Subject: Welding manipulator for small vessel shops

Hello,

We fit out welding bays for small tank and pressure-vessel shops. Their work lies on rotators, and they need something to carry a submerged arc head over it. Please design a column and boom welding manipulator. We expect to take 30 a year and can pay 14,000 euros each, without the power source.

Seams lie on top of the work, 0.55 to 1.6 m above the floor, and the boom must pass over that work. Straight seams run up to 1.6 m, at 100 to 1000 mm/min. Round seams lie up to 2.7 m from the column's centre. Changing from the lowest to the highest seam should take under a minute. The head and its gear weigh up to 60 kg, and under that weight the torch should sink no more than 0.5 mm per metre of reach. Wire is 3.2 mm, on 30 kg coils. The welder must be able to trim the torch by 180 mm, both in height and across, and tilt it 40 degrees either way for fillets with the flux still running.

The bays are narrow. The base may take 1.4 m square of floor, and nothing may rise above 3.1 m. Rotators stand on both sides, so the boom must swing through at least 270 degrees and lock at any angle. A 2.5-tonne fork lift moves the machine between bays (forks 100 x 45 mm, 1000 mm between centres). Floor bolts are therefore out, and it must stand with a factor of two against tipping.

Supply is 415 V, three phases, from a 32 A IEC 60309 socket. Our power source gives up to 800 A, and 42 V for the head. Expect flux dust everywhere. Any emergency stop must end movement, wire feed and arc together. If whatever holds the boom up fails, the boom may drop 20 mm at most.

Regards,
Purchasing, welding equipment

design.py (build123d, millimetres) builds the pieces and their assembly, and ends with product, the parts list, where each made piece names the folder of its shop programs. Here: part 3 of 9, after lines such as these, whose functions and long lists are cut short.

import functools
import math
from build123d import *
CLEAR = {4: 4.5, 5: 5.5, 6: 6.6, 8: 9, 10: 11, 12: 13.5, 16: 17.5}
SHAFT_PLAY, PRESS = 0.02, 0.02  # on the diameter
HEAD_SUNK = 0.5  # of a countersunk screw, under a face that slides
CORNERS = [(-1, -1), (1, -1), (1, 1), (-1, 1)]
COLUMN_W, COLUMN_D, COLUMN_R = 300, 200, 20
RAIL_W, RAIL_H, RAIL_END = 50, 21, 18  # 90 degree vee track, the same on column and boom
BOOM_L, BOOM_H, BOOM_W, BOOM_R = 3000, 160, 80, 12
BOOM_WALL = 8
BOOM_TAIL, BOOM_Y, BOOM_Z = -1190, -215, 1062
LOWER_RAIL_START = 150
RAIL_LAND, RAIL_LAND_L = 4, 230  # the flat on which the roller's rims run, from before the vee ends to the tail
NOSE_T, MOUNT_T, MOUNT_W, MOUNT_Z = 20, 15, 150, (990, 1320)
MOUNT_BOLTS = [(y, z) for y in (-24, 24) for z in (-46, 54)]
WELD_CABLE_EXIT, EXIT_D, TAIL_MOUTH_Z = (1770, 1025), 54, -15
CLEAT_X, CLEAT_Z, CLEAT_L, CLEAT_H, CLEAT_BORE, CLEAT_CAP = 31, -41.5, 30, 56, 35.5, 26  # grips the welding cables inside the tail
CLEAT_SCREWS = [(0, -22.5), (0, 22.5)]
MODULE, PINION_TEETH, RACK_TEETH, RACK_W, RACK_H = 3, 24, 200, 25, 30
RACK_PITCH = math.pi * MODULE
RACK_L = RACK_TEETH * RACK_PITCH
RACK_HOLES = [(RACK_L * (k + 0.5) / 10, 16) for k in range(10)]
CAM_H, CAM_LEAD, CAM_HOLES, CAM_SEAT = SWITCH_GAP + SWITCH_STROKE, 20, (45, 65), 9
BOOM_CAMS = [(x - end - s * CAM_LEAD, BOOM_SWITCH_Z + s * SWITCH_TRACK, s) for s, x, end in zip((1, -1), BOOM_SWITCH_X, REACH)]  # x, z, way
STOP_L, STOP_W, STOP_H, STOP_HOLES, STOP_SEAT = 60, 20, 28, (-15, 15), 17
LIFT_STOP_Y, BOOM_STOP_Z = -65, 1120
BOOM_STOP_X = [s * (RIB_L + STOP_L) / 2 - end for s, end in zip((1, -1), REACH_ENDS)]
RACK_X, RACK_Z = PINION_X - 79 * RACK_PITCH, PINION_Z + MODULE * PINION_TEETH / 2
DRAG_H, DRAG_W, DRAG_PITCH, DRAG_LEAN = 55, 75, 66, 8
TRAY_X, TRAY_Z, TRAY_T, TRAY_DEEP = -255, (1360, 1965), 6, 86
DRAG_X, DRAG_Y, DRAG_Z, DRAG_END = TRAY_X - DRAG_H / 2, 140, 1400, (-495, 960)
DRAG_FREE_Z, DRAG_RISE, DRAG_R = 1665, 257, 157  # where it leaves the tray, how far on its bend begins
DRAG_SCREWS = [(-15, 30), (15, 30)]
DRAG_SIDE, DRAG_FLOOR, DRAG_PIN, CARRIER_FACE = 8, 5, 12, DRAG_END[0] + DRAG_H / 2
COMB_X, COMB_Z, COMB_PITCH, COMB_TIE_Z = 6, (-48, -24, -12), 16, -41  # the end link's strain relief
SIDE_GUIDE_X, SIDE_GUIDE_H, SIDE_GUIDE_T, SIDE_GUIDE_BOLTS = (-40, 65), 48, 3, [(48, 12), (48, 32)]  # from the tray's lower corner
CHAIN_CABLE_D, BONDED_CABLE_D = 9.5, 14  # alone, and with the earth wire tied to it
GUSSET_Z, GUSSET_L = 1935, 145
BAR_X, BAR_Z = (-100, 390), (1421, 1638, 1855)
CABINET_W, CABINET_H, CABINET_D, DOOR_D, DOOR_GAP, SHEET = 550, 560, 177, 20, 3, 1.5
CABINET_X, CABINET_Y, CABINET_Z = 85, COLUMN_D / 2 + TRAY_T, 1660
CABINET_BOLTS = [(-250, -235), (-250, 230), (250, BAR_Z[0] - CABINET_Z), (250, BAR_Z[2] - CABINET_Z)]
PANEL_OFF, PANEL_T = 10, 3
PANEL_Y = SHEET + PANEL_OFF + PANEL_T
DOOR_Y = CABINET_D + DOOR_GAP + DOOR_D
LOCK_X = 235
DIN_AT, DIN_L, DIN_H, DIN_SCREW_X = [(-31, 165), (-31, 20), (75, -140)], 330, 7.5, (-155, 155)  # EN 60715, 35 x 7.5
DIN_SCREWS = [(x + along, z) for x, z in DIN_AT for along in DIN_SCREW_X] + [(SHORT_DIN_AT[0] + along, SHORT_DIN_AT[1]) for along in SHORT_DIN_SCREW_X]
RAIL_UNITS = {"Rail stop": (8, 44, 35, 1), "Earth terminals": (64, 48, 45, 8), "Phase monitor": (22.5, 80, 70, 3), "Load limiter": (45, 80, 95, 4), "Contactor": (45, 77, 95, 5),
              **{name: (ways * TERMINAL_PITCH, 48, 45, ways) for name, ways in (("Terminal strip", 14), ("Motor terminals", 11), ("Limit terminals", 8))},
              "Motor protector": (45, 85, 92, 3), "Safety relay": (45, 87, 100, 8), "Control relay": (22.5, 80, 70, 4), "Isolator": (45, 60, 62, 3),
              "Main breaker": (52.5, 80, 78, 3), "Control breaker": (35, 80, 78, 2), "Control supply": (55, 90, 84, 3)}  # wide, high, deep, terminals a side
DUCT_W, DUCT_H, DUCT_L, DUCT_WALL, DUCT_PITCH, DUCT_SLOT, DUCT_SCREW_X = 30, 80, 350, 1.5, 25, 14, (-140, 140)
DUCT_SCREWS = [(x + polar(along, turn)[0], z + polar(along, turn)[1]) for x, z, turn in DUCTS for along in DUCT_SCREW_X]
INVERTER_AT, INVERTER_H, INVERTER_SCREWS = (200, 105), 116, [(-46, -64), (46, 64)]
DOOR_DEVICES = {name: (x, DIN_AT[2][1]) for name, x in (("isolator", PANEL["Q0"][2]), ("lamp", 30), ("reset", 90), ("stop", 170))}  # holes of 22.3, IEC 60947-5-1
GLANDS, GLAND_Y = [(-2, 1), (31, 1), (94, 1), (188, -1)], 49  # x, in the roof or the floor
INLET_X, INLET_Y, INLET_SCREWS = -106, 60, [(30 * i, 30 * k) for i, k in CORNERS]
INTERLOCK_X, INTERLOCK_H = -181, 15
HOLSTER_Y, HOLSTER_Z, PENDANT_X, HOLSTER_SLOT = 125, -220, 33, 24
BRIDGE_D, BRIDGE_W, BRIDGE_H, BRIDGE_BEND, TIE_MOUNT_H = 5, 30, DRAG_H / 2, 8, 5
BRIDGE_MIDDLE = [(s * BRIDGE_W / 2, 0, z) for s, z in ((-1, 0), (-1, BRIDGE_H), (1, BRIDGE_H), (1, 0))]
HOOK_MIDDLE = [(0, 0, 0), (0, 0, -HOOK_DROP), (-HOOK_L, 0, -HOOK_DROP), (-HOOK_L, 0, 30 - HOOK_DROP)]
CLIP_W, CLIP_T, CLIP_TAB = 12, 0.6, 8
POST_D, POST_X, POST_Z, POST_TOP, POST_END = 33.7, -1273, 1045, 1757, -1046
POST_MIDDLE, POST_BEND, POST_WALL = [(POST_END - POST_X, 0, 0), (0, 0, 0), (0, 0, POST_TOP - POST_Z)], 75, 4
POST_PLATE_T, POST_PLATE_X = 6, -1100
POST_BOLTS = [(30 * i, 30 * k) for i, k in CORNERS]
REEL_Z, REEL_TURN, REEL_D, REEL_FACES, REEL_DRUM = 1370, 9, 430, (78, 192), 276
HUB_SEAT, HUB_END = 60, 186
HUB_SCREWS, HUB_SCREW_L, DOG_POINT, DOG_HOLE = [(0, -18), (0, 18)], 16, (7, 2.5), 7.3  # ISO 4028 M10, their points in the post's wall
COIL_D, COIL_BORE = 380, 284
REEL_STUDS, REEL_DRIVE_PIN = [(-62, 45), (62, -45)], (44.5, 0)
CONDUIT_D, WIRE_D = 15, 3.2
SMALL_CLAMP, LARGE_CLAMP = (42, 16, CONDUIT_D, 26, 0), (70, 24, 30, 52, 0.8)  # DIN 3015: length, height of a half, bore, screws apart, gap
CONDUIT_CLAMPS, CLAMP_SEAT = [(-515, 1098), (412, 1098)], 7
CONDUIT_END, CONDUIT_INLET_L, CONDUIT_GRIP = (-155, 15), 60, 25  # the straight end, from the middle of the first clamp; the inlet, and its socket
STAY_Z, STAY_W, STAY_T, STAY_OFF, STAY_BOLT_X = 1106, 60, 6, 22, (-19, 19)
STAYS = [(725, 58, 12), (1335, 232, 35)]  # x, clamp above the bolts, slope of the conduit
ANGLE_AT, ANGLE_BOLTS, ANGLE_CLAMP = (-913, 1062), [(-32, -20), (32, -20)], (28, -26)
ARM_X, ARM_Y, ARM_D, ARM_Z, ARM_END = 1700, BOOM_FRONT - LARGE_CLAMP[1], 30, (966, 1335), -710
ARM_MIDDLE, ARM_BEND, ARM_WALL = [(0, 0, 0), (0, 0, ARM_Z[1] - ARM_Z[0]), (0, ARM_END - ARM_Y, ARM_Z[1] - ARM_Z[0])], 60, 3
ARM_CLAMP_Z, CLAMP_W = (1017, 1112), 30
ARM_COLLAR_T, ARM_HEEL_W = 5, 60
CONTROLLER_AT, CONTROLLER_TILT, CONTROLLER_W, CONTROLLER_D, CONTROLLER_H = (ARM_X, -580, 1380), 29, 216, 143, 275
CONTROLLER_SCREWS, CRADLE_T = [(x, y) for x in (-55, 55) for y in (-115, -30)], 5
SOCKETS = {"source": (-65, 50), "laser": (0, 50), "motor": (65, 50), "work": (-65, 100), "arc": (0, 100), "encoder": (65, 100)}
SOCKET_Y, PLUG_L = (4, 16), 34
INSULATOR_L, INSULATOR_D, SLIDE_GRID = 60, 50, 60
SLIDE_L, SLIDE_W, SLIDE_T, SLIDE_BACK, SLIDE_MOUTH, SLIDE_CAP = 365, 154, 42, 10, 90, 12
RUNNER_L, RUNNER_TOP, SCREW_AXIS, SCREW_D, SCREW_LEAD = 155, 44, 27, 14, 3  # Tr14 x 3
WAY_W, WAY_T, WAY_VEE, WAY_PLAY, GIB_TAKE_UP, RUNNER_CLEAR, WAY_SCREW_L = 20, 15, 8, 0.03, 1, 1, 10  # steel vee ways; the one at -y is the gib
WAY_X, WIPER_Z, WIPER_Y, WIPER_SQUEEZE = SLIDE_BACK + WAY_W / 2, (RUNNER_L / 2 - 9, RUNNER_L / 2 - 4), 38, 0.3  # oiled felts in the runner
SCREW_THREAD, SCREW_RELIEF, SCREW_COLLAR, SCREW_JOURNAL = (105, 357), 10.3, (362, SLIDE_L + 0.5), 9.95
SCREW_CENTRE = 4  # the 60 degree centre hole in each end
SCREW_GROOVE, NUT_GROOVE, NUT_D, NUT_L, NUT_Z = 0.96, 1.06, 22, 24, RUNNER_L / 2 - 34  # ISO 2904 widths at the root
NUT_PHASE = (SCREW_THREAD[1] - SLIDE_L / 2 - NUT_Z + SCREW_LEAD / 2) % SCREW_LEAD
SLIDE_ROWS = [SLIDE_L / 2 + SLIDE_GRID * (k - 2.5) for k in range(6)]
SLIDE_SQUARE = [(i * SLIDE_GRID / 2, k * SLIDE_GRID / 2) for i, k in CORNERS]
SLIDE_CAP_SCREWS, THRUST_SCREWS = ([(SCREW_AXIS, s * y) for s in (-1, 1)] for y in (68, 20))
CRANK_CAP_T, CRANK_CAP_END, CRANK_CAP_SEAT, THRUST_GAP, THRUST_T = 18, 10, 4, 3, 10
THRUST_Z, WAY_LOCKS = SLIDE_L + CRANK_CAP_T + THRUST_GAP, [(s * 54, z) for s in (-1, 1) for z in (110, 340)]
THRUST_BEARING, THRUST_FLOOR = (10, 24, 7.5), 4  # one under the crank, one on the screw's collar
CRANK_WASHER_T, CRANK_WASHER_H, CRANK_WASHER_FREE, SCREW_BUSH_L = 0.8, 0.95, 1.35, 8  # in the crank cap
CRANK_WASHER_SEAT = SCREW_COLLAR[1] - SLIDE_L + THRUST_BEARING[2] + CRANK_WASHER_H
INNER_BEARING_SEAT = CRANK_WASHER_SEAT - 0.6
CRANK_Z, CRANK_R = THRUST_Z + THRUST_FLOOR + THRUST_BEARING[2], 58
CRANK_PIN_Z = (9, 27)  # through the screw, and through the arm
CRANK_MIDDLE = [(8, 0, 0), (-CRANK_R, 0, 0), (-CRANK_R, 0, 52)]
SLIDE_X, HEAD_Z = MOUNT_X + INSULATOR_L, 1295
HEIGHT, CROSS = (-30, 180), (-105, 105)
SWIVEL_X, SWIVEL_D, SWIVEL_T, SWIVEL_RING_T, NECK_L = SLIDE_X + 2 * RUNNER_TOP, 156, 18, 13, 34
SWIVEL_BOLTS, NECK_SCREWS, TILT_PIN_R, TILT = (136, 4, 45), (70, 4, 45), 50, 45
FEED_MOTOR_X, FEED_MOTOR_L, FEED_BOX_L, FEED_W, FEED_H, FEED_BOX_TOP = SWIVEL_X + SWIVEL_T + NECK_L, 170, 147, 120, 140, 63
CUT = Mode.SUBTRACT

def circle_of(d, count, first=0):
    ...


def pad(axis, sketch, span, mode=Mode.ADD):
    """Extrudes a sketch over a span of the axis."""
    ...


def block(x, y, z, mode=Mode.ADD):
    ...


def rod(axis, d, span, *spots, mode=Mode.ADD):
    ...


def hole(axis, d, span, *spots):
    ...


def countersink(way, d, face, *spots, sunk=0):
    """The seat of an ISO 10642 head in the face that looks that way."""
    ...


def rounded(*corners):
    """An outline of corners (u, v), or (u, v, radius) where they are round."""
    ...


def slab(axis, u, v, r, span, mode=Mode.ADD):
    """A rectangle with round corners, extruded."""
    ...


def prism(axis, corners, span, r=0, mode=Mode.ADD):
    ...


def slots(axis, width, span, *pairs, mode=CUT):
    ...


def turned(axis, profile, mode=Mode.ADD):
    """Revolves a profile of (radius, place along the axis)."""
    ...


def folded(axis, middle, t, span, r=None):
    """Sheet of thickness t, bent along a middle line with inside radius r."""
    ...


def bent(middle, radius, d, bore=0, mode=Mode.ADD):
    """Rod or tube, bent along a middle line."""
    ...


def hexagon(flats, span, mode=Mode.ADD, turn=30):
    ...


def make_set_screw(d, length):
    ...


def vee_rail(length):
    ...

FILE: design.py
def make_rack():
    """Its pitch line lies on z = 0 and its teeth point down; it starts and ends in the middle of a gap."""
    lean = math.tan(math.radians(20))
    floor, mouth = RACK_PITCH / 4 - 1.25 * MODULE * lean, RACK_PITCH / 4 + MODULE * lean
    teeth = [(k * RACK_PITCH + x, z) for k in range(RACK_TEETH) for x, z in ((floor, 1.25 * MODULE), (mouth, -MODULE), (RACK_PITCH - mouth, -MODULE), (RACK_PITCH - floor, 1.25 * MODULE))]
    with BuildPart() as rack:
        prism("Y", [(0, 1.25 * MODULE), *teeth, (RACK_L, 1.25 * MODULE), (RACK_L, RACK_H - MODULE), (0, RACK_H - MODULE)], (0, RACK_W))
        hole("Y", CLEAR[8], (0, RACK_W), *RACK_HOLES)
        hole("Y", 15, (RACK_W - 9, RACK_W), *RACK_HOLES)
    return rack.part


# Boom
def make_boom():
    front, back = (-BOOM_W / 2, BOOM_WALL + 1 - BOOM_W / 2), (BOOM_W / 2 - BOOM_WALL - 1, BOOM_W / 2)
    on_boom = lambda spots: [(x - BOOM_TAIL, z - BOOM_Z) for x, z in spots]
    with BuildPart() as boom:
        slab("X", BOOM_W, BOOM_H, BOOM_R, (0, BOOM_L))
        slab("X", BOOM_W - 2 * BOOM_WALL, BOOM_H - 2 * BOOM_WALL, BOOM_R - BOOM_WALL, (0, BOOM_L), CUT)
        hole("Y", 8, back, *on_boom((RACK_X + x, RACK_Z + z) for x, z in RACK_HOLES))
        hole("Y", 5, back, *on_boom((x + s * along, z) for x, z, s in BOOM_CAMS for along in CAM_HOLES))
        hole("Y", 10, back, *on_boom((x + along, BOOM_STOP_Z) for x in BOOM_STOP_X for along in STOP_HOLES))
        hole("Y", CLEAR[6], back, *[(CLEAT_X + x, CLEAT_Z + z) for x, z in CLEAT_SCREWS])
        hole("Y", 10, front, *on_boom((POST_PLATE_X + x, POST_Z + z) for x, z in POST_BOLTS))
        hole("Y", 8, front, *on_boom([*((x + along, STAY_Z) for x, _, _ in STAYS for along in STAY_BOLT_X), *((ANGLE_AT[0] + x, ANGLE_AT[1] + z) for x, z in ANGLE_BOLTS)]))
        hole("Y", 6, front, *on_boom((x, z + s * SMALL_CLAMP[3] / 2) for x, z in CONDUIT_CLAMPS for s in (-1, 1)))
        hole("Y", 6, front, *on_boom((ARM_X + s * LARGE_CLAMP[3] / 2, z) for z in ARM_CLAMP_Z for s in (-1, 1)))
        hole("Y", 20, front, (BOOM_L / 2 - 20, 0))  # vent
        hole("Y", EXIT_D, front, *on_boom([WELD_CABLE_EXIT]))
    return boom.part


def make_upper_boom_rail():
    return vee_rail(BOOM_L - RAIL_END)


def make_lower_boom_rail():
    """The vee stops short of the tail. From there on a flat land carries the roller's rims, and so keeps the tail up in the upper vee."""
    with BuildPart() as rail:
        add(vee_rail(BOOM_L - RAIL_END))
        prism("Y", [(0, 0), (LOWER_RAIL_START, 0), (LOWER_RAIL_START + RAIL_H, RAIL_H), (0, RAIL_H)], RAIL_W, mode=CUT)
        block((0, RAIL_LAND_L), RAIL_W, (0, RAIL_LAND))
    return rail.part


def make_tail_cap():
    """The welding cables leave under it."""
    with BuildPart() as cap:
        slab("X", BOOM_W - 4, (TAIL_MOUTH_Z, BOOM_H / 2 - 2), BOOM_R - 2, (-5, 0))
    return cap.part


def make_tail_grommet():
    """It fills the mouth under the tail cap and keeps the cables off its edges."""
    floor = BOOM_WALL - BOOM_H / 2
    with BuildPart() as grommet:
        slab("X", BOOM_W - 2 * BOOM_WALL, (floor, TAIL_MOUTH_Z), BOOM_R - BOOM_WALL, (0, 10))
        hole("X", 40, (0, 10), (0, (floor + TAIL_MOUTH_Z) / 2))
    return grommet.part


def cleat_half(high, drill):
    with BuildSketch() as outline:
        Rectangle(high, CLEAT_H, align=(Align.MIN, Align.CENTER))
        Circle(CLEAT_BORE / 2, mode=CUT)
        fillet(outline.vertices(), 1.5)
    with BuildPart() as half:
        pad("X", outline.sketch, CLEAT_L)
        chamfer(half.edges().filter_by(Plane.YZ), 1)
        hole("Y", drill, (0, high), *CLEAT_SCREWS)
    return half.part


def make_cleat_base():
    return cleat_half(BOOM_W / 2 - BOOM_WALL, CLEAR[6])


def make_cleat_cap():
    """Two screws through the boom's back wall draw it onto the base, which squeezes the cables' rubber by 8% and no more."""
    return cleat_half(CLEAT_CAP, 6)


def make_exit_grommet():
    seat, lip, bore = EXIT_D / 2, EXIT_D / 2 + 3.5, EXIT_D / 2 - 4
    with BuildPart() as grommet:
        turned("Y", [(bore, -1), (bore + 1.5, -2.5), (lip - 1.5, -2.5), (lip, 0), (seat, 0), (seat, BOOM_WALL), (lip, BOOM_WALL), (lip - 1.5, BOOM_WALL + 2.5), (bore + 1.5, BOOM_WALL + 2.5), (bore, BOOM_WALL + 1)])
    return grommet.part


def make_nose_plate():
    with BuildPart() as plate:
        slab("X", BOOM_W, BOOM_H, BOOM_R, (0, NOSE_T))
        hole("X", 12, (0, NOSE_T), *MOUNT_BOLTS)
    return plate.part


# Cable chain and cabinet
def make_chain_tray():
    middle = TRAY_T / 2
    with BuildPart() as tray:
        folded("Z", [(BAR_X[0] - TRAY_X, middle), (middle, middle), (middle, TRAY_DEEP)], TRAY_T, (0, TRAY_Z[1] - TRAY_Z[0]))
        hole("Y", CLEAR[8], (0, TRAY_T), *[(CABINET_X + x - TRAY_X, CABINET_Z + z - TRAY_Z[0]) for x, z in CABINET_BOLTS[:2]])
        hole("X", 6, (0, TRAY_T), *[(DRAG_Y - COLUMN_D / 2 + y, DRAG_Z - TRAY_Z[0] + z) for y, z in DRAG_SCREWS])
        hole("Y", 6, (0, TRAY_T), *SIDE_GUIDE_BOLTS)
    return tray.part


def make_side_guide():
    """It keeps the chain's fixed end and the cables under it away from the passing carriage."""
    with BuildPart() as guide:
        slab("Y", SIDE_GUIDE_X, (0, SIDE_GUIDE_H), 3, (-SIDE_GUIDE_T, 0))
        hole("Y", CLEAR[6], (-SIDE_GUIDE_T, 0), *SIDE_GUIDE_BOLTS)
    return guide.part


def make_tray_gusset():
    with BuildPart() as gusset:
        prism("Y", [(0, 0), (-GUSSET_L, 0), (-GUSSET_L, -8), (-6, -260), (0, -260)], (-TRAY_T, 0))
    return gusset.part


def make_tray_shelf():
    with BuildPart() as shelf:
        slab("Z", (-GUSSET_L - 5, 0), (-TRAY_T, 24), 2, (0, 5))
    return shelf.part


def make_cabinet_bar():
    with BuildPart() as bar:
        block((0, BAR_X[1] - BAR_X[0]), (0, TRAY_T), 30)
        hole("Y", CLEAR[8], (0, TRAY_T), (CABINET_X + CABINET_BOLTS[2][0] - BAR_X[0], 0))
    return bar.part

def make_cable_chain():
    """The fixed end is at the origin. The loop leans away from the tray."""
    with BuildLine() as path:
        lies = Line((0, 0), (0, DRAG_FREE_Z - DRAG_Z))
        leans = PolarLine(lies @ 1, DRAG_RISE, 90 + DRAG_LEAN)
        bend = JernArc(leans @ 1, leans % 1, DRAG_R, 180)
        Line(bend @ 1, (DRAG_END[0] - DRAG_X, DRAG_END[1] + DRAG_PITCH - DRAG_Z))
    count = round(path.wire().length / DRAG_PITCH)
    pins = [tuple(path.wire() @ (k / count))[:2] for k in range(count + 1)]
    links = list(zip(pins, pins[1:]))
    with BuildSketch() as bars:
        with Locations(*[Location(((a[0] + b[0]) / 2, (a[1] + b[1]) / 2), math.degrees(math.atan2(b[1] - a[1], b[0] - a[0]))) for a, b in links[1:]]):
            with Locations((0, DRAG_H / 2 - 3), (0, 3 - DRAG_H / 2)):
                Rectangle(24, 5)
    with BuildPart() as chain:
        pad("Y", bars.sketch, DRAG_W - 2 * DRAG_SIDE)
        block((DRAG_H / 2 - DRAG_FLOOR, DRAG_H / 2), DRAG_W - 2 * DRAG_SIDE, (0, 60))
        for s in (-1, 1):
            slots("Y", DRAG_H, (s * (DRAG_W / 2 - DRAG_SIDE), s * DRAG_W / 2), *links[::2], mode=Mode.ADD)
            slots("Y", DRAG_H - 0.6, (s * (DRAG_W / 2 - DRAG_SIDE), s * (DRAG_W / 2 - 1)), *links[1::2], mode=Mode.ADD)
            rod("Y", 38, (s * DRAG_W / 2, s * (DRAG_W / 2 + 1)), *pins[:count + count % 2])
            hole("Y", DRAG_PIN, (s * (DRAG_W / 2 - 3), s * (DRAG_W / 2 + 1)), *pins[:-1])
            hole("Y", DRAG_H + 1, (s * (DRAG_W - DRAG_SIDE) / 2, s * DRAG_W), pins[-1])
            rod("Y", DRAG_PIN, (s * (DRAG_W - DRAG_SIDE) / 2, s * DRAG_W / 2), pins[-1])
        hole("X", CLEAR[6], (0, DRAG_H), *DRAG_SCREWS)
    return chain.part


def make_cable_chain_end():
    """The moving end link: it hangs on the pins of the last link, and its floor is screwed to the carrier. The cables are tied to its comb."""
    pin, inner, outer = (0, DRAG_PITCH), DRAG_W / 2 - DRAG_SIDE, DRAG_W / 2
    with BuildPart() as link:
        block((DRAG_H / 2 - DRAG_FLOOR, DRAG_H / 2), 2 * inner, (0, 42))
        block((COMB_X, COMB_X + DRAG_FLOOR), 2 * inner, COMB_Z[1:])
        with GridLocations(0, COMB_PITCH, 1, 4):
            block((COMB_X, COMB_X + DRAG_FLOOR), COMB_PITCH / 2, COMB_Z[:2])
        for s in (-1, 1):
            slots("Y", DRAG_H, (s * inner, s * outer), [(0, 0), pin], mode=Mode.ADD)
        hole("Y", DRAG_H + 1, inner + outer, pin)
        block(DRAG_H, inner + outer, (DRAG_PITCH - 12, 2 * DRAG_PITCH), CUT)
        hole("Y", DRAG_PIN + 0.2, DRAG_W, pin)
        hole("X", CLEAR[6], (0, DRAG_H), *DRAG_SCREWS)
    return link.part


def sheet_pan(depth):
    """A pan of the cabinet's size, its floor on y = 0; the corners are welded."""
    way, bend = math.copysign(1, depth), 2.5 * SHEET
    for axis, size, other in (("Z", CABINET_W, CABINET_H), ("X", CABINET_H, CABINET_W)):
        edge = (size - SHEET) / 2
        middle = [(-edge, depth), (-edge, way * SHEET / 2), (edge, way * SHEET / 2), (edge, depth)]
        folded(axis, middle if axis == "Z" else [(v, u) for u, v in middle], SHEET, other - 2 * bend)
    for s in (-1, 1):
        block((s * CABINET_W / 2, s * (CABINET_W / 2 - SHEET)), (way * bend, depth), CABINET_H - 2 * SHEET - 0.2)
        block(CABINET_W - 2 * SHEET - 0.2, (way * bend, depth), (s * CABINET_H / 2, s * (CABINET_H / 2 - SHEET)))


def make_cabinet():
    with BuildPart() as cabinet:
        sheet_pan(CABINET_D)
        hole("Y", CLEAR[8], (0, SHEET), *CABINET_BOLTS)
        for x, s in GLANDS:
            hole("Z", 20.5, (0, s * CABINET_H / 2), (x, GLAND_Y))
        hole("Z", 20.5, (0, -CABINET_H / 2), (INTERLOCK_X, GLAND_Y))
        with Locations((INLET_X, INLET_Y, -CABINET_H / 2)):
            hole("Z", 50, (0, SHEET))
            hole("Z", CLEAR[5], (0, SHEET), *INLET_SCREWS)
    return cabinet.part


def make_door():
    with BuildPart() as door:
        sheet_pan(-DOOR_D)
        hole("Y", 22.5, (-SHEET, 0), (LOCK_X, 0), *DOOR_DEVICES.values())
    return door.part


def make_door_seal():
    free = DOOR_GAP + 1
    with BuildPart() as seal:
        slab("Y", CABINET_W, CABINET_H, 4, (0, free))
        slab("Y", CABINET_W - 2 * SHEET, CABINET_H - 2 * SHEET, 3, (-8, 0))
        slab("Y", CABINET_W - 10, CABINET_H - 10, 2, (-8, free), CUT)
    return seal.part


def make_hinge_pin():
    with BuildPart() as hinge:
        rod("Z", 12, (-40, 0))
        prism("Z", [(0, -5), (7, -12), (7, -2), (0, 0)], (-40, 0))
        rod("Z", 7, (0, 25))
    return hinge.part


def make_hinge_socket():
    with BuildPart() as hinge:
        rod("Z", 12, (0, 40))
        prism("Z", [(0, 0), (7, 2), (7, 12), (0, 5)], (0, 40))
        hole("Z", 7.1, (0, 27))
    return hinge.part


def make_lock_housing():
    with BuildPart() as housing:
        turned("Z", [(6.05, -18), (11, -18), (11, 0), (14, 0), (13, 4), (6.05, 4)])
    return housing.part


def make_panel_nut(d):
    with BuildPart() as nut:
        hexagon(d + 6, (-SHEET - 5, -SHEET))
        hole("Z", d, (-SHEET - 5, -SHEET))
    return nut.part


def make_lock_spindle():
    with BuildPart() as spindle:
        rod("Z", 12, (-18, 4))
        rod("Z", 18, (4, 7))
        block(30, 6, (7, 20))
        block(8, 8, (-37, -18))
        hole("Z", 5, (-37, -25))
    return spindle.part


def make_lock_tongue():
    with BuildPart() as tongue:
        rod("Z", 16, (-38, -18))
        slab("Z", (-9, 32), 18, 4, (-41, -38))
        for s in (-1, 1):  # ramps draw the door onto its seal
            prism("X", [(s * 3, -38), (s * 9, -38), (s * 9, -40)], (12, 32), mode=CUT)
        block(8.05, 8.05, (-38, -18), CUT)
        hole("Z", CLEAR[5], (-41, -38))
    return tongue.part


def make_lock_keeper():
    with BuildPart() as keeper:
        slab("Y", (-18, 0), 40, 1, (0, 3))
    return keeper.part


def make_door_device(head, high):
    """The head of a 22 mm lamp or button."""
    with BuildPart() as device:
        turned("Z", [(0, -14), (11, -14), (11, 0), (14.5, 0), (14.5, high / 2), (head / 2, high / 2 + 1), (head / 2, high - 3), (head / 2 - 3, high), (0, high)])
    return device.part


def make_device_back(wide, high, deep):
    """Fixing ring and contacts, behind the door."""
    with BuildPart() as back:
        rod("Z", 29, (-8, -SHEET))
        block(wide, high, (-deep, -8))
        hole("Z", 22, (-15, 0))
    return back.part


def make_door_coupling():
    """It takes the isolator's shaft as the door shuts, and keeps the door shut while the isolator is on."""
    with BuildPart() as coupling:
        rod("Z", 36, (-30, -SHEET))
        hole("Z", 22, (-15, 0))
        block(8.5, 6.4, (-30, -15), CUT)
    return coupling.part


def make_isolator_switch():
    """Its shaft slides in it, and is set to the door and clamped."""
    with BuildPart() as switch:
        add(make_din_device(*RAIL_UNITS["Isolator"]))
        block(6.05, (10, RAIL_UNITS["Isolator"][2]), 6.05, CUT)
    return switch.part


def make_isolator_shaft():
    with BuildPart() as shaft:
        block(6, (30, DOOR_Y - PANEL_Y - DIN_H - 18), 6)
    return shaft.part


def make_isolator():
    with BuildPart() as isolator:
        slab("Z", 66, 66, 5, (0, 6))
        rod("Z", 50, (6, 16))
        slab("Z", 14, 58, 5, (16, 34))
        rod("Z", 22, (-14, 0))
    return isolator.part


def make_gland():
    with BuildPart() as gland:
        hexagon(24, (0, 16))
        turned("Z", [(0, -9), (10, -9), (10, 16), (11.5, 16), (9, 26), (0, 26)])
        hole("Z", CHAIN_CABLE_D, (-9, 26))
    return gland.part


def make_mains_inlet():
    """IEC 60309, 32 A, three phases and earth."""
    with BuildPart() as inlet:
        slab("Z", 75, 75, 6, (0, 10))
        rod("Z", 57.5, (0, 70))
        hole("Z", 50, (24, 70))
        rod("Z", 6, (24, 66), *circle_of(30.3, 4))
        hole("Z", 5, (0, 10), *INLET_SCREWS)
    return inlet.part


def make_interlock_socket():
    with BuildPart() as socket:
        hexagon(27, (0, 3))
        rod("Z", 23, (0, INTERLOCK_H))
        rod("Z", 20, (-9, 0))
    return socket.part


def make_mounting_plate():
    with BuildPart() as plate:
        slab("Y", CABINET_W - 22, CABINET_H - 50, 5, (-PANEL_T, 0))
        hole("Y", CLEAR[8], (-PANEL_T, 0), *CABINET_BOLTS)
        hole("Y", 4, (-PANEL_T, 0), *DIN_SCREWS, *DUCT_SCREWS, *[(INVERTER_AT[0] + x, INVERTER_AT[1] + z) for x, z in INVERTER_SCREWS])
    return plate.part


def make_din_rail(length=DIN_L, screws=DIN_SCREW_X):
    half = [(0, 13.5), (DIN_H - 1, 13.5), (DIN_H - 1, 17.5), (DIN_H, 17.5), (DIN_H, 12.5), (1, 12.5)]
    with BuildPart() as rail:
        prism("X", half + [(y, -z) for y, z in reversed(half)], length)
        hole("Y", CLEAR[4], (0, 1), *[(x, 0) for x in screws])
    return rail.part


def make_din_device(wide, high, deep, poles):
    """Its back lies on the rail's face, y = 0, and hooks behind both lips."""
    half = [(0, 17.5), (-1, 17.5), (-1, 16.9), (-3, 17.5), (-3, high / 2), (0.7 * deep, high / 2), (0.7 * deep, 0.28 * high), (deep, 0.28 * high)]
    with BuildPart() as device:
        prism("X", half + [(y, -z) for y, z in reversed(half)], wide)
        hole("Y", 4, (0.7 * deep - 5, 0.7 * deep), *[(wide * ((k + 0.5) / poles - 0.5), s * 0.39 * high) for k in range(poles) for s in (-1, 1)])
    return device.part


def make_duct(*windows):
    """A window is where fingers are broken out for another duct: its place along this one."""
    with BuildPart() as duct:
        block(DUCT_L, (0, DUCT_H), DUCT_W)
        block(DUCT_L, (DUCT_WALL, DUCT_H), DUCT_W - 2 * DUCT_WALL, CUT)
        with GridLocations(DUCT_PITCH, 0, DUCT_L // DUCT_PITCH - 1, 1):
            block(DUCT_SLOT, (12, DUCT_H), DUCT_W, CUT)
        for x in windows:
            block((x - DUCT_W / 2, x + DUCT_W / 2), (12, DUCT_H), (0, DUCT_W), CUT)
        hole("Y", CLEAR[4], (0, DUCT_WALL), *[(x, 0) for x in DUCT_SCREW_X])
    return duct.part


def make_duct_cover():
    with BuildPart() as cover:
        block(DUCT_L, (DUCT_H, DUCT_H + DUCT_WALL), DUCT_W)
        for s in (-1, 1):
            block(DUCT_L, (DUCT_H - 3, DUCT_H), (s * (DUCT_W / 2 - DUCT_WALL), s * (DUCT_W / 2 - 2 * DUCT_WALL)))
    return cover.part


def make_tie_mount():
    with BuildPart() as mount:
        slab("Z", 19, 19, 2, (0, 1.5))
        block(10, 10, (0, TIE_MOUNT_H))
        block(5, 10, (1.5, 3.5), CUT)
    return mount.part


@functools.cache
def make_cable_clip(d):
    """The cable runs along x; the band's two ends lie on each other under the screw."""
    middle, screw = (0, CLIP_T + d / 2), -d / 2 - CLIP_TAB
    with BuildPart() as clip:
        rod("X", d + 2 * CLIP_T, CLIP_W, middle)
        block(CLIP_W, (screw - CLIP_W / 2, 1), (0, 2 * CLIP_T))
        hole("X", d, CLIP_W, middle)
        hole("Z", CLEAR[4], (0, 2 * CLIP_T), (0, screw))
    return clip.part


def make_tie_bridge():
    with BuildPart() as bridge:
        bent(BRIDGE_MIDDLE, BRIDGE_BEND, BRIDGE_D)
    return bridge.part


def make_lead_hook():
    with BuildPart() as hook:
        bent(HOOK_MIDDLE, 2 * BRIDGE_BEND, 8)
    return hook.part


def make_inverter():
    with BuildPart() as inverter:
        block(105, (0, 5), 143)
        slab("Y", 105, INVERTER_H, 4, (5, 158))
        block(60, (156, 158), (10, 40), CUT)
        for x in range(-35, 36, 10):
            block((x - 3, x + 3), (8, 45), INVERTER_H, CUT)
        hole("Y", CLEAR[4], (0, 5), *INVERTER_SCREWS)
    return inverter.part


def make_holster():
    """A fork: the lead leaves through the slot in floor and lip as the pendant is lifted out."""
    with BuildPart() as holster:
        folded("Y", [(1, 120), (1, -1), (66, -1), (66, 40)], 2, 76)
        slots("Z", HOLSTER_SLOT, (-2, 40), [(PENDANT_X, 0), (3 * PENDANT_X, 0)])
    return holster.part


def make_pendant():
    """Up, down, forward, reverse, stop, a speed knob and an emergency stop."""
    with BuildPart() as pendant:
        block(56, 72, (0, 300))
        fillet(pendant.edges(), 6)
        rod("X", 24, (28, 36), *[(y, z) for y in (-16, 16) for z in (120, 160)], (0, 80))
        rod("X", 26, (28, 46), (0, 205))
        rod("X", 40, (28, 54), (0, 260))
    return pendant.part


# Wire reel. Its axis is z, from the middle of the post.
def make_reel_post():
    with BuildPart() as post:
        bent(POST_MIDDLE, POST_BEND, POST_D, POST_D - 2 * POST_WALL)
        with Locations(Pos(0, 0, REEL_Z - POST_Z) * Rot(0, 0, REEL_TURN)):
            hole("Y", DOG_HOLE, (0, POST_D), *HUB_SCREWS)
    return post.part


def make_tube_plug(d, wall):
    bore = d / 2 - wall + 0.02
    with BuildPart() as plug:
        turned("Z", [(0, 0), (bore - 2, 0), (bore - 2, -12), (bore - 1, -12), (bore, -10), (bore, 0), (d / 2, 0), (d / 2, 2), (d / 2 - 2, 4), (0, 4)])
    return plug.part


def make_post_plate():
    with BuildPart() as plate:
        slab("Y", 110, 90, 6, (-POST_PLATE_T, 0))
        hole("Y", CLEAR[10], (-POST_PLATE_T, 0), *POST_BOLTS)
    return plate.part


def make_hub_spindle():
    with BuildPart() as spindle:
        rod("Y", 52, 70)
        rod("Z", 44, (0, HUB_SEAT))
        rod("Z", 25, (HUB_SEAT, 170))
        rod("Z", 36, (160, 170))
        hole("Y", POST_D + 0.1, 70)
        hole("Z", 10, (-26, 0), *HUB_SCREWS)
    return spindle.part


def make_dog_screw():
    """Its shoulder, on z = 0, clamps the hub to the post; its point keeps the hub from sliding or swinging."""
    d, long = DOG_POINT
    with BuildPart() as screw:
        with Locations((0, 0, HUB_SCREW_L - long)):
            add(make_set_screw(10, HUB_SCREW_L - long))
        rod("Z", d, (-long, 0))
    return screw.part


def make_brake_hub():
    back = REEL_FACES[0] - 3
    with BuildPart() as hub:
        turned("Z", [(12.55, HUB_SEAT), (52, HUB_SEAT), (52, back), (25, back), (25, HUB_END), (0, HUB_END), (0, 172), (19, 172), (19, 160), (12.55, 160)])
        rod("Z", 10, (back, back + 14), REEL_DRIVE_PIN)
    return hub.part


def make_hub_latch():
    with BuildPart() as latch:
        prism("Y", [(-28, 0), (28, 0), (24, 12), (-24, 12)], 14, r=2)
    return latch.part


def reel_flange(face, way):
    """A ring with a rim and twelve ribs on its outer side."""
    rim, drum = REEL_D / 2, REEL_DRUM / 2
    turned("Z", [(drum - 6, face), (rim, face), (rim, face + 8 * way), (rim - 3, face + 8 * way), (rim - 3, face + 3 * way), (drum, face + 3 * way), (drum, face + 10 * way), (drum - 6, face + 10 * way)])
    with PolarLocations(0, 12):
        block((drum - 1, rim - 1), 3, (face, face + 7 * way))


def make_reel_body():
    back, front = REEL_FACES
    with BuildPart() as reel:
        rod("Z", REEL_DRUM, (back, front))
        hole("Z", REEL_DRUM - 8, (back, front))
        reel_flange(back, -1)
        with PolarLocations(0, 6, 30):
            block((26, REEL_DRUM / 2 - 2), 3, (back, front - 40))
        rod("Z", 58, (back - 3, HUB_END))
        rod("Z", 180, (back - 3, back))
        rod("Z", 26, (back, front), *REEL_STUDS)
        rod("Z", 10, (front, front + 24), *REEL_STUDS)
        hole("Z", 50.2, (0, HUB_END))
        hole("Z", 10.2, (0, HUB_END), REEL_DRIVE_PIN)
    return reel.part


def make_reel_cheek():
    front = REEL_FACES[1]
    with BuildPart() as cheek:
        reel_flange(front, 1)
        slots("Z", 34, (front, front + 5), *[[(x, y), (1.65 * x, 1.65 * y)] for x, y in REEL_STUDS], mode=Mode.ADD)
        hole("Z", CLEAR[10], (front, front + 5), *REEL_STUDS)
    return cheek.part


def make_wire_coil():
    back, front, bore, rim = REEL_FACES[0] + 4, REEL_FACES[1] - 4, COIL_BORE / 2, COIL_D / 2
    side = [(bore + (rim - bore) * k / 14, 0.5 * (k % 2)) for k in range(14)]
    outside = [(rim - 0.5 * (k % 2), back + (front - back) * k / 30) for k in range(31)]
    with BuildPart() as coil:
        turned("Z", [*((r, back + dip) for r, dip in side), *outside, *((r, front - dip) for r, dip in reversed(side))])
    return coil.part


def make_coil_basket():
    """Two eight-sided hoops and eight stirrups of wire."""
    back, front, seat, corner = REEL_FACES[0] + 2, REEL_FACES[1] - 2, REEL_DRUM / 2 + 1.8, 202
    with BuildLine() as hoop:
        FilletPolyline(*circle_of(2 * corner, 8), radius=30, close=True)
    with BuildPart() as wire:
        with BuildSketch(Plane(hoop.wire() @ 0, z_dir=hoop.wire() % 0)):
            Circle(2)
        sweep(path=hoop.wire())
    with BuildPart() as stirrup:
        with BuildLine():
            Polyline((corner - 2.5, 0, back), (seat, 0, back), (seat, 0, front), (corner - 2.5, 0, front))
        with BuildSketch(Plane.YZ.offset(corner - 2.5)), Locations((0, back)):
            Circle(1.8)
        sweep(transition=Transition.RIGHT)
    with BuildPart() as basket:
        with Locations((0, 0, back), (0, 0, front)):
            add(wire.part)
        with PolarLocations(0, 8):
            add(stirrup.part)
    return basket.part


# Wire conduit
def make_clamp_half(size):
    """The parting lies on z = 0 and the bore along x."""
    long, high, bore, apart, gap = size
    with BuildPart() as half:
        slab("Z", CLAMP_W, long, 5, (gap / 2, high))
        hole("X", bore, CLAMP_W)
        for d, floor in ((CLEAR[6], 0), (11, high - CLAMP_SEAT)):
            hole("Z", d, (floor, high), (0, -apart / 2), (0, apart / 2))
    return half.part


def make_conduit_inlet():
    """A bell mouth for the wire, with a socket for the conduit's end."""
    end = CONDUIT_INLET_L
    with BuildPart() as inlet:
        turned("Z", [(4.5, 0), (6, 0), (7, 1), (7, 18), (8.5, 18), (11, 19.5), (11, 28.5), (8.5, 30), (8.5, end - 0.3), (8.2, end), (CONDUIT_D / 2, end), (CONDUIT_D / 2, end - CONDUIT_GRIP), (2.5, end - CONDUIT_GRIP), (2.5, 3.5)])
        hexagon(18, (0, end), Mode.INTERSECT, 0)
    return inlet.part


def conduit_stay(rise, slope):
    with BuildPart() as stay:
        slab("Y", STAY_W, (-20, rise + 30), 3, (-STAY_T, 0))
        hole("Y", CLEAR[8], (-STAY_T, 0), *[(x, 0) for x in STAY_BOLT_X])
        hole("Y", 6, (-STAY_T, 0), *[(x, rise + z) for x, z in circle_of(SMALL_CLAMP[3], 2, 90 + slope)])
    return stay.part


def make_short_stay():
    return conduit_stay(*STAYS[0][1:])


def make_tall_stay():
    return conduit_stay(*STAYS[1][1:])


def make_stay_spacer():
    with BuildPart() as spacer:
        slab("Y", STAY_W + 10, 40, 3, (-STAY_OFF, 0))
        hole("Y", CLEAR[8], (-STAY_OFF, 0), *[(x, 0) for x in STAY_BOLT_X])
    return spacer.part


def make_conduit_angle():
    x, y = ANGLE_CLAMP
    with BuildPart() as angle:
        folded("X", [(-2, -32), (-2, 2), (-48, 2)], 4, 100, r=4)
        hole("Y", CLEAR[8], (-4, 0), *ANGLE_BOLTS)
        hole("Z", 6, (0, 4), *[(x, y + s * SMALL_CLAMP[3] / 2) for s in (-1, 1)])
    return angle.part


# Welding controller. Its origin is the middle of its lower back edge.
def make_controller_arm():
    with BuildPart() as arm:
        bent(ARM_MIDDLE, ARM_BEND, ARM_D, ARM_D - 2 * ARM_WALL)
    return arm.part


def make_arm_collar():
    """It rests on the lower clamp, and its heel, against the boom, keeps the arm from swinging."""
    heel, half = LARGE_CLAMP[1] - 0.2, 21
    with BuildPart() as collar:
        rod("Z", 2 * half, (0, ARM_COLLAR_T))
        pad("Z", rounded((-half, 0), (half, 0), (ARM_HEEL_W / 2, heel, 2), (-ARM_HEEL_W / 2, heel, 2)), (0, ARM_COLLAR_T))
        hole("Z", ARM_D + 0.4, (0, ARM_COLLAR_T))
    return collar.part


def make_cradle_plate():
    with BuildPart() as plate:
        slab("Z", 140, (-130, -12), 8, (-CRADLE_T, 0))
        hole("Z", CLEAR[6], (-CRADLE_T, 0), *CONTROLLER_SCREWS)
    return plate.part


def make_cradle_web():
    tilt = math.radians(CONTROLLER_TILT)
    under = lambda y: CONTROLLER_AT[2] - ARM_Z[1] - ARM_D / 2 - CRADLE_T / math.cos(tilt) - y * math.tan(tilt)
    with BuildPart() as web:
        prism("X", [(-20, 0), (-20, under(-20)), (-105, under(-105)), (-105, 0)], CRADLE_T)
    return web.part


def make_controller_case():
    with BuildPart() as case:
        slab("X", (-CONTROLLER_D, 0), (0, CONTROLLER_H), 4, CONTROLLER_W)
        hole("Z", 6, (0, 12), *CONTROLLER_SCREWS)
    return case.part


def make_controller_frame():
    """The hood, and two side cheeks with their guard bows."""
    side, top = CONTROLLER_W / 2, CONTROLLER_H + 6
    with BuildSketch() as cheek:
        with BuildLine():
            Polyline((-180, 262), (-178, top), (0, top), (0, 246), (-45, 240))
            ThreePointArc((-45, 240), (-108, 205), (-132, 140))
            Polyline((-132, 140), (-CONTROLLER_D, 0), (-185, -5))
            ThreePointArc((-185, -5), (-228, 115), (-180, 262))
        make_face()
        for chord, inner, outer, low, high in ((-172, -171, -203, 22, 236), (-183, -211, -219, 14, 242)):
            with BuildLine():
                ThreePointArc((chord, low), (inner, 120), (chord, high))
                ThreePointArc((chord, high), (outer, 120), (chord, low))
            make_face(mode=CUT)
    with BuildPart() as frame:
        block(CONTROLLER_W, (-178, 4), (CONTROLLER_H, top))
        for s in (-1, 1):
            pad("X", cheek.sketch, (s * side, s * (side + 4)))
            rod("X", 11, (s * (side + 4), s * (side + 7)), (-18, 260), (-150, 235), (-160, 14))  # screw heads
            slots("Z", 7, (top - 3, top), [(s * (side - 22), -30), (s * (side - 22), -85)])
    return frame.part


def make_controller_back():
    side, top = CONTROLLER_W / 2 - 4, CONTROLLER_H - 8
    with BuildPart() as back:
        slab("Y", 2 * side, (8, top), 3, (0, SOCKET_Y[0]))
        rod("Y", 9, (0, SOCKET_Y[0] + 3), *[(s * (side - 12), z) for s in (-1, 1) for z in (20, top - 12)])  # screw heads
        rod("Y", 23, SOCKET_Y, *SOCKETS.values())
    return back.part


def make_heat_sink():
    with BuildPart() as sink:
        block(171, (SOCKET_Y[0], SOCKET_Y[0] + 3), (140, 242))
        with GridLocations(8, 0, 22, 1):
            block(3, (SOCKET_Y[0], 22), (140, 242))
    return sink.part


def make_controller_knob():
    with BuildPart() as knob:
        turned("Z", [(0, 0), (16, 0), (16, 3), (14, 4), (13, 22), (11, 24), (0, 24)])
    return knob.part


def make_controller_panel():
    face = -CONTROLLER_D - 14
    with BuildPart() as panel:
        slab("Y", CONTROLLER_W - 4, (6, CONTROLLER_H - 6), 5, (face, -CONTROLLER_D))
        block(130, (face, face + 2), (165, 250), CUT)
        with Locations(*[(x, 0, z) for x in (-10, 20, 50, 80) for z in (85, 110, 135)]):
            block(22, (face - 1, face), 17)
    return panel.part


def make_plug(d, length):
    """A circular plug; its coupling nut lies below z = 0, over the socket's thread."""
    with BuildPart() as plug:
        turned("Z", [(0, 0), (d / 2, 0), (d / 2, -8), (d / 2 + 2.5, -8), (d / 2 + 2.5, 4), (d / 2 + 1, 4), (d / 2 + 1, 0.6 * length), (0.4 * d, length), (0, length)])
    return plug.part


def make_controller_stop():
    with BuildPart() as button:
        turned("Z", [(0, 0), (14, 0), (14, 16), (20, 18), (20, 28), (15, 32), (0, 32)])
    return button.part


# Cross slides. A slide's back lies on x = 0, and it runs along z toward its crank.
def insulator_spots():
    return [(s * SLIDE_GRID / 2, HEAD_Z + HEIGHT[0] - RUNNER_L / 2 + z - BOOM_Z) for z in SLIDE_ROWS[:2] for s in (-1, 1)]


def make_head_mount():
    with BuildPart() as plate:
        slab("X", MOUNT_W, tuple(z - BOOM_Z for z in MOUNT_Z), 3, (-MOUNT_T, 0))
        hole("X", CLEAR[12], (-MOUNT_T, 0), *MOUNT_BOLTS)
        hole("X", CLEAR[10], (-MOUNT_T, 0), *insulator_spots())
    return plate.part


def make_insulator():
    with BuildPart() as insulator:
        rod("Z", INSULATOR_D, (0, INSULATOR_L))
        fillet(insulator.edges().filter_by(GeomType.CIRCLE), 3)
        hole("Z", 10, (0, 20))
        hole("Z", 10, (INSULATOR_L - 20, INSULATOR_L))
    return insulator.part


def way_backs():
    """Where the two grooves for the ways end; behind the gib there is room to set it."""
    return -SLIDE_MOUTH / 2 - WAY_T - GIB_TAKE_UP, SLIDE_MOUTH / 2 + WAY_T


def runner_vee(out):
    """The runner's edge at +y, standing so much further out than the way's vee."""
    side, half = SLIDE_MOUTH / 2 - RUNNER_CLEAR + out, WAY_VEE + RUNNER_CLEAR
    return [(WAY_X - half, side), (WAY_X - 1, side + half - 1), (WAY_X + 1, side + half - 1), (WAY_X + half, side)]


def make_slide_body():
    grid = [(s * SLIDE_GRID / 2, z) for s in (-1, 1) for z in SLIDE_ROWS]
    with BuildPart() as body:
        block((0, SLIDE_T), SLIDE_W, (0, SLIDE_L))
        block((SLIDE_BACK, SLIDE_T), SLIDE_MOUTH, (0, SLIDE_L), CUT)
        block((SLIDE_BACK, SLIDE_BACK + WAY_W + 0.05), way_backs(), (0, SLIDE_L), CUT)
        hole("Y", 6, (-SLIDE_W / 2, way_backs()[0]), *[(WAY_X, z) for z in SLIDE_ROWS])
        hole("X", CLEAR[10], (0, SLIDE_BACK), *grid)
        countersink("+X", 10, SLIDE_BACK, *grid, sunk=HEAD_SUNK)
        for span in ((0, 18), (SLIDE_L - 18, SLIDE_L)):
            hole("Z", 6, span, *SLIDE_CAP_SCREWS)
        hole("X", 6, (SLIDE_T - 14, SLIDE_T), *WAY_LOCKS)
    return body.part


def make_slide_way():
    """Two set screws from the front lock each way in its groove; six more from the side set the gib to the runner."""
    with BuildPart() as way:
        prism("Z", [(-WAY_W / 2, 0), (-WAY_VEE, 0), (0, WAY_VEE), (WAY_VEE, 0), (WAY_W / 2, 0), (WAY_W / 2, WAY_T), (-WAY_W / 2, WAY_T)], SLIDE_L - 1)
    return way.part


def make_way_wiper():
    vee = runner_vee(WIPER_SQUEEZE)
    with BuildPart() as felt:
        prism("Z", [(vee[0][0], WIPER_Y), *vee, (vee[-1][0], WIPER_Y)], WIPER_Z[1] - WIPER_Z[0])
    return felt.part


def make_slide_runner():
    """It runs on its two vee edges, each with a felt and its oil hole at both ends, and hangs on the nut by the shoulder of its seat."""
    vee = runner_vee(-WAY_PLAY)
    half = [*vee, (RUNNER_TOP, vee[-1][1])]
    with BuildPart() as runner:
        prism("Z", half + [(x, -y) for x, y in reversed(half)], RUNNER_L)
        for i, k in CORNERS:
            block((0, RUNNER_TOP), (i * WIPER_Y, i * SLIDE_W / 2), (k * WIPER_Z[0], k * WIPER_Z[1]), CUT)
            hole("Z", 3, (k * WIPER_Z[1], k * RUNNER_L / 2), (WAY_X, i * (WIPER_Y + 3)))
        hole("Z", SCREW_D + 1, RUNNER_L, (SCREW_AXIS, 0))
        hole("Z", NUT_D - 0.5, (NUT_Z, NUT_Z + NUT_L), (SCREW_AXIS, 0))
        hole("Z", NUT_D, (NUT_Z, NUT_Z + NUT_L - 0.5), (SCREW_AXIS, 0))
        hole("Z", NUT_D + 1, (-RUNNER_L / 2, NUT_Z), (SCREW_AXIS, 0))
        hole("X", 10, (RUNNER_TOP - 24, RUNNER_TOP), *SLIDE_SQUARE)
    return runner.part


def make_slide_cap():
    with BuildPart() as cap:
        slab("Z", (SCREW_AXIS - 14, SCREW_AXIS + 14), SLIDE_W - 1, 3, (0, SLIDE_CAP))
        hole("Z", 12, (0, SLIDE_CAP), (SCREW_AXIS, 0))
        hole("Z", CLEAR[6], (0, SLIDE_CAP), *SLIDE_CAP_SCREWS)
    return cap.part


def make_crank_cap():
    half = [(SLIDE_W / 2, 0), (SLIDE_W / 2, CRANK_CAP_END), (50, CRANK_CAP_END, 10), (32, CRANK_CAP_T)]
    with BuildPart() as cap:
        pad("X", rounded(*half, *[(-y, *rest) for y, *rest in reversed(half)]), (0, SLIDE_T))
        hole("Z", 12, (0, CRANK_CAP_T), (SCREW_AXIS, 0))
        hole("Z", 20.4, (0, CRANK_WASHER_SEAT), (SCREW_AXIS, 0))
        hole("Z", THRUST_BEARING[1] + 0.2, (0, INNER_BEARING_SEAT), (SCREW_AXIS, 0))
        hole("Z", CLEAR[6], (0, CRANK_CAP_T), *SLIDE_CAP_SCREWS)
        hole("Z", 11, (CRANK_CAP_SEAT, CRANK_CAP_T), *SLIDE_CAP_SCREWS)
        hole("Z", 5, (0, CRANK_CAP_T), *THRUST_SCREWS)
    return cap.part


def make_thrust_block():
    with BuildPart() as thrust:
        slab("Z", (SCREW_AXIS - 18, SCREW_AXIS + 22), 60, 3, (0, THRUST_T))
        hole("Z", 10.2, (0, THRUST_T), (SCREW_AXIS, 0))
        hole("Z", THRUST_BEARING[1] + 0.2, (THRUST_FLOOR, THRUST_T), (SCREW_AXIS, 0))
        hole("Z", CLEAR[5], (0, THRUST_T), *THRUST_SCREWS)
        hole("Z", 10, (THRUST_T - 5, THRUST_T), *THRUST_SCREWS)
    return thrust.part


def lead_screw_blank():
    start, end, journal, crest, top = SCREW_THREAD[0], SCREW_COLLAR[1], SCREW_JOURNAL / 2, SCREW_D / 2, CRANK_Z + 16
    return [(0, -SLIDE_CAP), (journal - 0.5, -SLIDE_CAP), (journal, 0.5 - SLIDE_CAP), (journal, start - 2), (crest, start), (crest, end), (journal, end), (journal, top - 0.5), (journal - 0.5, top), (0, top)]


def trapezoid_thread(root, mouth, floor, first, turns):
    """Cuts the groove between two radii; it passes +x at the height first."""
    wide = floor + 2 * abs(mouth - root) * math.tan(math.radians(15))
    with BuildPart(mode=Mode.PRIVATE) as groove:
        with BuildLine() as turn:
            Helix(SCREW_LEAD, SCREW_LEAD, SCREW_D / 2)
        with BuildSketch(Plane.XZ):
            Polygon((root, -floor / 2), (mouth, -wide / 2), (mouth, wide / 2), (root, floor / 2), align=None)
        sweep(path=turn.line, is_frenet=True)
    with Locations(*[(0, 0, first + k * SCREW_LEAD) for k in range(turns)]):
        add(groove.part, mode=CUT)

def make_lead_screw():
    start, end = SCREW_THREAD
    turns = math.ceil((end - start) / SCREW_LEAD) + 1
    with BuildPart() as screw:
        turned("Z", lead_screw_blank())
        turned("Z", [(SCREW_RELIEF / 2, end), (SCREW_D, end), (SCREW_D, SCREW_COLLAR[0]), (SCREW_RELIEF / 2, SCREW_COLLAR[0])], CUT)
        for (_, face), inward in ((lead_screw_blank()[0], 1), (lead_screw_blank()[-1], -1)):
            turned("Z", [(0, face), (SCREW_CENTRE / 2, face), (0, face + inward * SCREW_CENTRE / 2 / math.tan(math.radians(30)))], CUT)
        hole("Y", 3, 10, (0, CRANK_Z + 9))
        trapezoid_thread((SCREW_D - SCREW_LEAD) / 2 - 0.25, SCREW_D / 2 + 0.5, SCREW_GROOVE, end - turns * SCREW_LEAD, turns + 1)
    return screw.part


def lead_nut_bore():
    """Both mouths are countersunk past the thread's root."""
    core, sink = (SCREW_D - SCREW_LEAD) / 2, 2
    return [(core + sink, 0), (core, sink), (core, NUT_L - sink), (core + sink, NUT_L)]


def make_lead_nut():
    with BuildPart() as nut:
        rod("Z", NUT_D + 3 * PRESS, (0, NUT_L))
        chamfer(nut.edges().sort_by(Axis.Z)[-1], 1)
        turned("Z", [(0, 0), *lead_nut_bore(), (0, NUT_L)], CUT)
        trapezoid_thread(SCREW_D / 2 + 0.25, (SCREW_D - SCREW_LEAD) / 2 - 0.5, NUT_GROOVE, NUT_PHASE - 2 * SCREW_LEAD, NUT_L // SCREW_LEAD + 3)
    return nut.part


def make_crank_hub():
    with BuildPart() as hub:
        rod("Z", 18, (0, 34))
        hole("Z", 10, (0, 17))
        hole("Y", 3 - PRESS, 18, *[(0, z) for z in CRANK_PIN_Z])
        hole("X", 7.97, 18, (0, CRANK_PIN_Z[1]))
    return hub.part


def make_crank_washer():
    """It stands still behind the inner thrust bearing, and preloads both bearings with 730 N, more than the slide's drag; their friction keeps the crank where it is left."""
    with BuildPart() as washer:
        turned("Z", [(10, 0), (10, CRANK_WASHER_T), (5.1, CRANK_WASHER_FREE), (5.1, CRANK_WASHER_FREE - CRANK_WASHER_T)])
    return washer.part


def make_crank_arm():
    with BuildPart() as arm:
        bent(CRANK_MIDDLE, 14, 8)
        hole("Y", 3, 10)
    return arm.part


def make_crank_grip():
    with BuildPart() as grip:
        turned("Z", [(3.96, 0), (8.5, 0), (11, 42), (9, 45), (0, 45), (0, 32), (3.96, 32)])
    return grip.part


# Swivel and feed motor, along x
def make_swivel_base():
    with BuildPart() as disc:
        rod("X", SWIVEL_D, (0, SWIVEL_T))
        hole("X", CLEAR[10], (0, SWIVEL_T), *SLIDE_SQUARE)
        countersink("+X", 10, SWIVEL_T, *SLIDE_SQUARE, sunk=HEAD_SUNK)
        hole("X", 8, (0, SWIVEL_T), *circle_of(*SWIVEL_BOLTS))
        hole("X", 30, (0, SWIVEL_T))
        hole("X", 6 - PRESS, (0, SWIVEL_T), (0, TILT_PIN_R))
    return disc.part


def make_swivel_neck():
    with BuildSketch() as track:  # the stop pin runs in it
        with BuildLine():
            arc = CenterArc((0, 0), TILT_PIN_R, 90 - TILT + 0.1, 2 * TILT - 0.2)
        SlotArc(arc, 6.2)
    with BuildPart() as neck:
        turned("X", [(0, -15), (14, -15), (14.97, -14), (14.97, 0), (61, 0), (61, 6), (55, 6), (55, NECK_L), (0, NECK_L)])
        pad("X", track.sketch, (0, 5.5), CUT)
        hole("X", CLEAR[8], (0, NECK_L), *circle_of(*NECK_SCREWS))
        hole("X", 15, (0, NECK_L - 16), *circle_of(*NECK_SCREWS))
    return neck.part


def make_swivel_ring():
    """It stands 0.5 off the base, so that its bolts squeeze the neck's flange."""
    with BuildPart() as ring:
        turned("X", [(61.2, 0.5), (SWIVEL_D / 2, 0.5), (SWIVEL_D / 2, SWIVEL_RING_T - 1), (SWIVEL_D / 2 - 1, SWIVEL_RING_T), (55.1, SWIVEL_RING_T), (55.1, 6), (61.2, 6)])
        hole("X", CLEAR[8], (0, SWIVEL_RING_T), *circle_of(*SWIVEL_BOLTS))
    return ring.part


def motor_flanks(high, more=0):
    """The section between the feed motor's two curved sides."""
    radius = 100
    with BuildSketch() as section:
        Rectangle(2 * FEED_W, high + 2 * more)
        for s in (-1, 1):
            with Locations((s * (radius - FEED_W / 2 + 1), 0)):
                Circle(radius + more, mode=Mode.INTERSECT)
        fillet(section.vertices().filter_by(lambda corner: abs(corner.Y) > 1), 3 + more)
    return section.sketch
